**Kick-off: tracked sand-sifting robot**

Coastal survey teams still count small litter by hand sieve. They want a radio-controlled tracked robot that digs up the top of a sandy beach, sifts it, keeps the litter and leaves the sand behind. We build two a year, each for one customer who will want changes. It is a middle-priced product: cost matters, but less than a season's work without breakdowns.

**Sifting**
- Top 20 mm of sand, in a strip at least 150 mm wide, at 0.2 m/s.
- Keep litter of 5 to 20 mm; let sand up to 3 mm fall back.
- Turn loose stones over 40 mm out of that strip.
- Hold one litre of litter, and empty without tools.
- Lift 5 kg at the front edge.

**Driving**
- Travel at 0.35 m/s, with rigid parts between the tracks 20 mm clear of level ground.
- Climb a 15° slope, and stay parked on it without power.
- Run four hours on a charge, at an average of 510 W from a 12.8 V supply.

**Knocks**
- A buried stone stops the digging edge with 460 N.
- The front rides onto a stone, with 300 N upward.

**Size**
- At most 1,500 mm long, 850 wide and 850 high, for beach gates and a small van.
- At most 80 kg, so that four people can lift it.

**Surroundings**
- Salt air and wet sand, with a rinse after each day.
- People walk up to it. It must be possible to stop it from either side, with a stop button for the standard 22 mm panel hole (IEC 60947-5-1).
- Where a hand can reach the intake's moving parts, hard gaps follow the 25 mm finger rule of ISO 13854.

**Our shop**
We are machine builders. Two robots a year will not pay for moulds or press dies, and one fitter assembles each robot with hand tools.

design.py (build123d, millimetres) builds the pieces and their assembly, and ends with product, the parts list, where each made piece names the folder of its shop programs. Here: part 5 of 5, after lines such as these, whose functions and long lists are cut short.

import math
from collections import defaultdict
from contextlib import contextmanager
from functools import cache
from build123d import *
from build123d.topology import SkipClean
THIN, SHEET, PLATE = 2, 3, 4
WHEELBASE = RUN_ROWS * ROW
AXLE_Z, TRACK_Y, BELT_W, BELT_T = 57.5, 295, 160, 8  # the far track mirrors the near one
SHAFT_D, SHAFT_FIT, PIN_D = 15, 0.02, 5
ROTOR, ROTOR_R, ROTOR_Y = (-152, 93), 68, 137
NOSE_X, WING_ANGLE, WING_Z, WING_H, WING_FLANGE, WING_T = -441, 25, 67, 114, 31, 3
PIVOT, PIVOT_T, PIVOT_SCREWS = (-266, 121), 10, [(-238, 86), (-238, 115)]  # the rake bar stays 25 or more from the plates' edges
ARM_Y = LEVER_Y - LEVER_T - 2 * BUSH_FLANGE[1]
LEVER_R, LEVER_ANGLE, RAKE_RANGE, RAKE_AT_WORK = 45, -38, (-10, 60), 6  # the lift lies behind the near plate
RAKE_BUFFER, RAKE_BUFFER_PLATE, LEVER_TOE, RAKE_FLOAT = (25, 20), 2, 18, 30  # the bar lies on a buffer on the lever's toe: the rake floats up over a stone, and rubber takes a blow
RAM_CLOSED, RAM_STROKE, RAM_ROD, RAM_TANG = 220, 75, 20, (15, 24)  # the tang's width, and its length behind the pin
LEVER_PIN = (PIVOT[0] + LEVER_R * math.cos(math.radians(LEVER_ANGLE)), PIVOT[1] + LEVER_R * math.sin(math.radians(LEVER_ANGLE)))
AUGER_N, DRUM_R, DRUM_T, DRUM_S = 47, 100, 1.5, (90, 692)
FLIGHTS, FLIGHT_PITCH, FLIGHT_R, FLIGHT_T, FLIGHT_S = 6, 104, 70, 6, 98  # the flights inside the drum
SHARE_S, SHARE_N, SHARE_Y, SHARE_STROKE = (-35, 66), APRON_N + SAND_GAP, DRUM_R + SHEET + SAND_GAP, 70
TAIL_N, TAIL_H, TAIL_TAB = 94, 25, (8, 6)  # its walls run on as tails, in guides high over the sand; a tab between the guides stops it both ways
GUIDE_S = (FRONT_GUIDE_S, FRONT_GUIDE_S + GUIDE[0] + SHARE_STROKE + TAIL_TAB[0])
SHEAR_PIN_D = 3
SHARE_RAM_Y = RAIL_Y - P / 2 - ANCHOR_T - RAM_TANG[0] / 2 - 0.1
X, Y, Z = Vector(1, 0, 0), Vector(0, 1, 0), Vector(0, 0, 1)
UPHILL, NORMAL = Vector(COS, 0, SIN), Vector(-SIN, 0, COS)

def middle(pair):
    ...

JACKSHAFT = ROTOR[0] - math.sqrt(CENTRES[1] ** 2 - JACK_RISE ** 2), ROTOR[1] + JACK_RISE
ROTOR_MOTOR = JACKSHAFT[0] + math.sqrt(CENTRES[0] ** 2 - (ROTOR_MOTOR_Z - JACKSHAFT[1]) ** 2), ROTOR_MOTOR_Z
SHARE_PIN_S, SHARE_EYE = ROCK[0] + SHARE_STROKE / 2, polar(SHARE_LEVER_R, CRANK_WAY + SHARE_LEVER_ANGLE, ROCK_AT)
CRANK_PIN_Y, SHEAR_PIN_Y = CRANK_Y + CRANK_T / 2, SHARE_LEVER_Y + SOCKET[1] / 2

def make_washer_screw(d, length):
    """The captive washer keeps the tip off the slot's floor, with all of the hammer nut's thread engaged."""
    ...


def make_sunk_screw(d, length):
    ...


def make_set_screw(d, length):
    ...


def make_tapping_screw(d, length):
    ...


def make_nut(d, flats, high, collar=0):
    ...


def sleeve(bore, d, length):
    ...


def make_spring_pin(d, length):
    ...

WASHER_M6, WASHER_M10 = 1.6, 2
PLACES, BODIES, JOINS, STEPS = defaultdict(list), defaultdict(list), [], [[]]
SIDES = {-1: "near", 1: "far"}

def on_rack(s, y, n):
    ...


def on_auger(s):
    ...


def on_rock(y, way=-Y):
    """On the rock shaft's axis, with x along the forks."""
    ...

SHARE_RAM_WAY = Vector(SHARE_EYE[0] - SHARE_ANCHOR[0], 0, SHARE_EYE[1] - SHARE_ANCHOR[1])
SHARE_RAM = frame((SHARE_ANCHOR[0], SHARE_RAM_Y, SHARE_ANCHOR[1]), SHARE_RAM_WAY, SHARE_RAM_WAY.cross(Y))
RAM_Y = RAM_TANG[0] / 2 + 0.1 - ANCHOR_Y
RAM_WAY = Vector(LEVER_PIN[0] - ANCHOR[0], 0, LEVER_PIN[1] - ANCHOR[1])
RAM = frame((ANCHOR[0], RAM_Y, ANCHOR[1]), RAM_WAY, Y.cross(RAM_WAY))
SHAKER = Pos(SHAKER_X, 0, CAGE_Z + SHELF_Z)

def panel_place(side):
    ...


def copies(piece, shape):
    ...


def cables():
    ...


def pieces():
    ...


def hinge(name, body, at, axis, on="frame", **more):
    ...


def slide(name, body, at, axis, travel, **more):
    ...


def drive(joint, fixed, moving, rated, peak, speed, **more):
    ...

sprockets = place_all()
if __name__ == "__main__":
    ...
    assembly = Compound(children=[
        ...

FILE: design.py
        *copies("Set screw M5x6", make_set_screw(5, 6)),  # Set screw M5x6
        *copies("Set screw M5x10", make_set_screw(5, 10)),  # Set screw M5x10
        *copies("Spring pin 3x28", make_spring_pin(SHEAR_PIN_D, 28)),  # Spring pin 3x28
        *copies("Spring pin 5x28", make_spring_pin(PIN_D, 28)),  # Spring pin 5x28
        *copies("Spring pin 5x40", make_spring_pin(PIN_D, 40)),  # Spring pin 5x40
        *copies("Stop nut", make_nut(22, 26, 5)),  # Stop nut
        *copies("Sunk screw M5x12", make_sunk_screw(5, 12)),  # Sunk screw M5x12
        *copies("Sunk screw M5x20", make_sunk_screw(5, 20)),  # Sunk screw M5x20
        *copies("Tapping screw 2.9x9.5", make_tapping_screw(2.9, 9.5)),  # Tapping screw 2.9x9.5
        *copies("Tapping screw 3.5x13", make_tapping_screw(3.5, 13)),  # Tapping screw 3.5x13
        *copies("Washer M6", sleeve(6.4, 12, WASHER_M6)),  # Washer M6
        *copies("Washer M10", sleeve(10.5, 20, WASHER_M10)),  # Washer M10
        *copies("Washer screw M5x8", make_washer_screw(5, 8)),  # Washer screw M5x8
        *copies("Washer screw M5x10", make_washer_screw(5, 10)),  # Washer screw M5x10
        *copies("Washer screw M5x12", make_washer_screw(5, 12)),  # Washer screw M5x12
    ])

    product = {
        "name": "Tracked sand-sifting robot",
        "yearly": 2,
        "pieces": pieces(),
        "bodies": {"frame": [], **{body: members for body, members in BODIES.items() if body != "frame"}},
        "joins": JOINS,
        "joints": [
            *[hinge(f"{name} track", f"{name} drive", (WHEELBASE, side * TRACK_Y, AXLE_Z), Y) for side, name in SIDES.items()],
            *[hinge(f"{name} idler", f"{name} idler", (0, side * TRACK_Y, AXLE_Z), Y) for side, name in SIDES.items()],
            hinge("rake lift", "rake lever", (PIVOT[0], -ARM_Y, PIVOT[1]), Y, range=RAKE_RANGE),
            hinge("rake float", "rake", (PIVOT[0], -ARM_Y, PIVOT[1]), Y, on="rake lever", range=[0, RAKE_FLOAT], holds_by="load"),
            hinge("ram swing", "ram", RAM.position, Y),
            slide("ram stroke", "ram rod", RAM.position, RAM_WAY.normalized(), [RAM_CLOSED + out - RAM_WAY.length for out in (0, RAM_STROKE)], on="ram"),
            *[hinge(name, name, (x, 0, z), Y) for name, (x, z) in (("rotor", ROTOR), ("jackshaft", JACKSHAFT), ("rotor motor", ROTOR_MOTOR))],
            hinge("auger", "auger", on_auger(DRUM_S[0]).position, UPHILL),
            slide("share", "share", on_rack(middle(GUIDE_S), 0, TAIL_N).position, -UPHILL, [0, SHARE_STROKE]),
            hinge("rock shaft", "rock shaft", on_rock(0).position, -Y),
            hinge("share ram swing", "share ram", SHARE_RAM.position, Y),
            slide("share ram stroke", "share ram rod", SHARE_RAM.position, SHARE_RAM_WAY.normalized(), [RAM_CLOSED + out - SHARE_RAM_WAY.length for out in (0, RAM_STROKE)], on="share ram"),
            hinge("shaker", "shaker", SHAKER.position, Z),
            hinge("isolator", "isolator knob", panel_place(-1).position, -Y, range=[0, 90], holds_by=["Isolator-1", "Isolator knob-1"]),
            slide("stop button", "stop head", panel_place(1).position, -Y, [0, 4], holds_by=["Stop button-1", "Stop head-1"]),
        ],
        "stops": [*[{"joint": "share", "at": at, "between": ["Share-1", f"Share guide-{k}"]} for at, k in ((0, 2), (SHARE_STROKE, 1))],
                  {"joint": "rake float", "at": 0, "between": ["Rake bar-1", "Rake buffer-1"]}],
        "loops": [
            {"between": ["ram rod", "rake lever"], "at": [LEVER_PIN[0], RAM_Y, LEVER_PIN[1]], "axis": list(Y)},
            {"between": ["share ram rod", "rock shaft"], "at": [SHARE_EYE[0], SHARE_RAM_Y, SHARE_EYE[1]], "axis": list(Y)},
            *[{"between": ["rock shaft", "share"], "type": "slot", "at": list(on_rack(SHARE_PIN_S, side * CRANK_PIN_Y, TAIL_N).position), "axis": list(Y), "along": list(on_rock(0).x_axis.direction)} for side in SIDES],
        ],
        "bends": [[f"Flight brush-{k + 1}", "Sieve drum-1"] for k in range(FLIGHTS)],

        "couples": [
            *[{"follows": f"{name} idler", "drive": f"{name} track", "between": pair, "belt": f"Track belt-{k}"} for k, (side, name) in enumerate(SIDES.items(), 1) for pair in zip(*sprockets[side])],
            {"follows": "jackshaft", "drive": "rotor", "between": ["Large pulley-2", "Rotor pulley-1"], "belt": "Rotor belt-1"},
            {"follows": "rotor motor", "drive": "jackshaft", "between": ["Small pulley-1", "Large pulley-1"], "belt": "Motor belt-1"},
        ],
        "drives": [
            *[drive(f"{name} track", f"Track gearbox-{k}", f"Track motor shaft-{k}", 12, 25, 480, brake=True) for k, name in enumerate(SIDES.values(), 1)],  # the motor's 0.4 N m at 3600 rpm, through 45:1 at 70%
            drive("rake lift", "Ram housing-1", "Ram rod-1", 52, 70, 15),  # the actuator locks itself; its lever arm is 35 at the shortest, with the rake down
            drive("share", "Share ram housing-1", "Share ram rod-1", 250, 330, 30),  # 500 N on an arm of 61 at the shortest, against the forks' 90
            drive("rotor", "Rotor gearbox-1", "Rotor motor shaft-1", 3, 8, 1500),
            drive("auger", "Auger gearbox-1", "Auger output-1", 5, 15, 420),
            drive("shaker", "Shaker motor-1", "Shaker shaft-1", 0.02, 0.08, 27000),
        ],
        "rolls": {"along": list(-X), "wheels": [[f"{name} {joint}", axle[-1]] for side, name in SIDES.items() for joint, axle in zip(("idler", "track"), sprockets[side])]},
        "carries": [{"on": ["Nose plate-1"], "newtons": 50}],
        "tools": [{"on": "Nose plate-1", "at": [NOSE_X + 20, 0, WING_Z + WING_H / 2], "payload_kg": 5}],
        "digs": [f"{piece}-{k + 1}" for piece in ("Share", "Rotor flap", "Rake wing", "Rake post", "Rake stay", "Nose plate") for k in range(len(PLACES[piece]))],
        # Rail 12.8 V, 100 A: battery, terminal fuse, blue 16 mm2 lead, isolator, contactor, the fuse block's switched bus; the black 16 mm2 lead returns from its minus stud.
        # Each driver has a red and a black core of 4 mm2, and limits each motor's current to its peak; all peaks together are 97 A.
        #   40 A fuse, near driver, 32 A: near track motor (12 A, 25 A peak, yellow 2 x 2.5 mm2) and rake actuator (7 A, black 2 x 0.75 mm2)
        #   40 A fuse, middle driver, 36 A: rotor motor (10 A, 21 A peak, white 2 x 2.5 mm2) and auger motor (6 A, 15 A peak, green 2 x 1.5 mm2)
        #   40 A fuse, far driver, 29 A: far track motor (12 A, 25 A peak, yellow 2 x 2.5 mm2) and share actuator (4 A, black 2 x 0.75 mm2)
        # Rail 12.8 V, 15 A, for charging: the isolator's battery terminal, the fuse in its housing, the charge plug (red 2.5 mm2), and back to the minus stud (black 2.5 mm2).
        #   The battery charges with the isolator off, and all else is then dead. The charger's plug links the inhibit contact to minus: by a grey lead that holds
        #   the contactor's transistor off, so that the robot cannot drive away on its lead with the isolator on.
        # Rail 12.8 V, 5 A: the live bus, between isolator and contactor, feeds the control board alone, 2.6 A.
        #   The board feeds the power lamp and, through the stop button's two contacts and its own transistors, the contactor's coil (0.3 A), the drive lamp, both track
        #   brakes' coils (0.5 A each, two cores of the encoder's lead) and the shaker motor (1 A, red 2 x 0.5 mm2): the stop button or the isolator cuts all drives, and the
        #   brakes' springs hold the tracks with 22 N m each. The board measures the battery behind the stop button, and so sees a stop. No two of its sockets are alike.
        # Rail 5 V, 0.1 A: the board's regulator feeds the Arduino, the converter, the port expander, the receiver, both track encoders and both actuators' potentiometers (green leads).
        # Each driver takes PWM and direction from the board by a grey lead, which brings both its currents back to the converter. A motor that stays at its limit for
        # a second is stopped; auger and rotor first run back half a turn, to free a jam. The share is raised for each turn. There are no fans.
        # A cable of several cores ends at one of its terminals
        "cables": cables(),
        "order": STEPS[0],
        "show": [
            {"move": {"rake lift": 36, "roll": 400}, "seconds": 2.4},
            {"move": {"rake lift": RAKE_AT_WORK, "share": SHARE_STROKE, "rotor": -3600, "auger": 1000, "shaker": 6480}, "seconds": 2.4, "steady": True},
            {"move": {"roll": 900, "rotor": -6600, "auger": 1840, "shaker": 11880}, "seconds": 2, "steady": True},
        ],
        "spec": {
            "grams": 76000,  # an estimate from the pieces, without cables
            "volts": 12.8, "watts": 510, "run_hours": 4,
            "loads": [{"joint": f"{name} track", "newton_metres": 25} for name in SIDES.values()] + [{"joint": "auger", "newton_metres": 15}, {"joint": "rotor", "newton_metres": 8}]
                     + [{"on": "Nose plate-2", "newtons": 300, "way": list(Z)}]  # the rake rides onto a stone
                     + [{"on": "Share-1", "newtons": 460, "way": list(X), "at": list(on_rack(SHARE_S[0], 0, SHARE_N + SHEET).position)}],  # the tracks push the lip against one
        },
    }
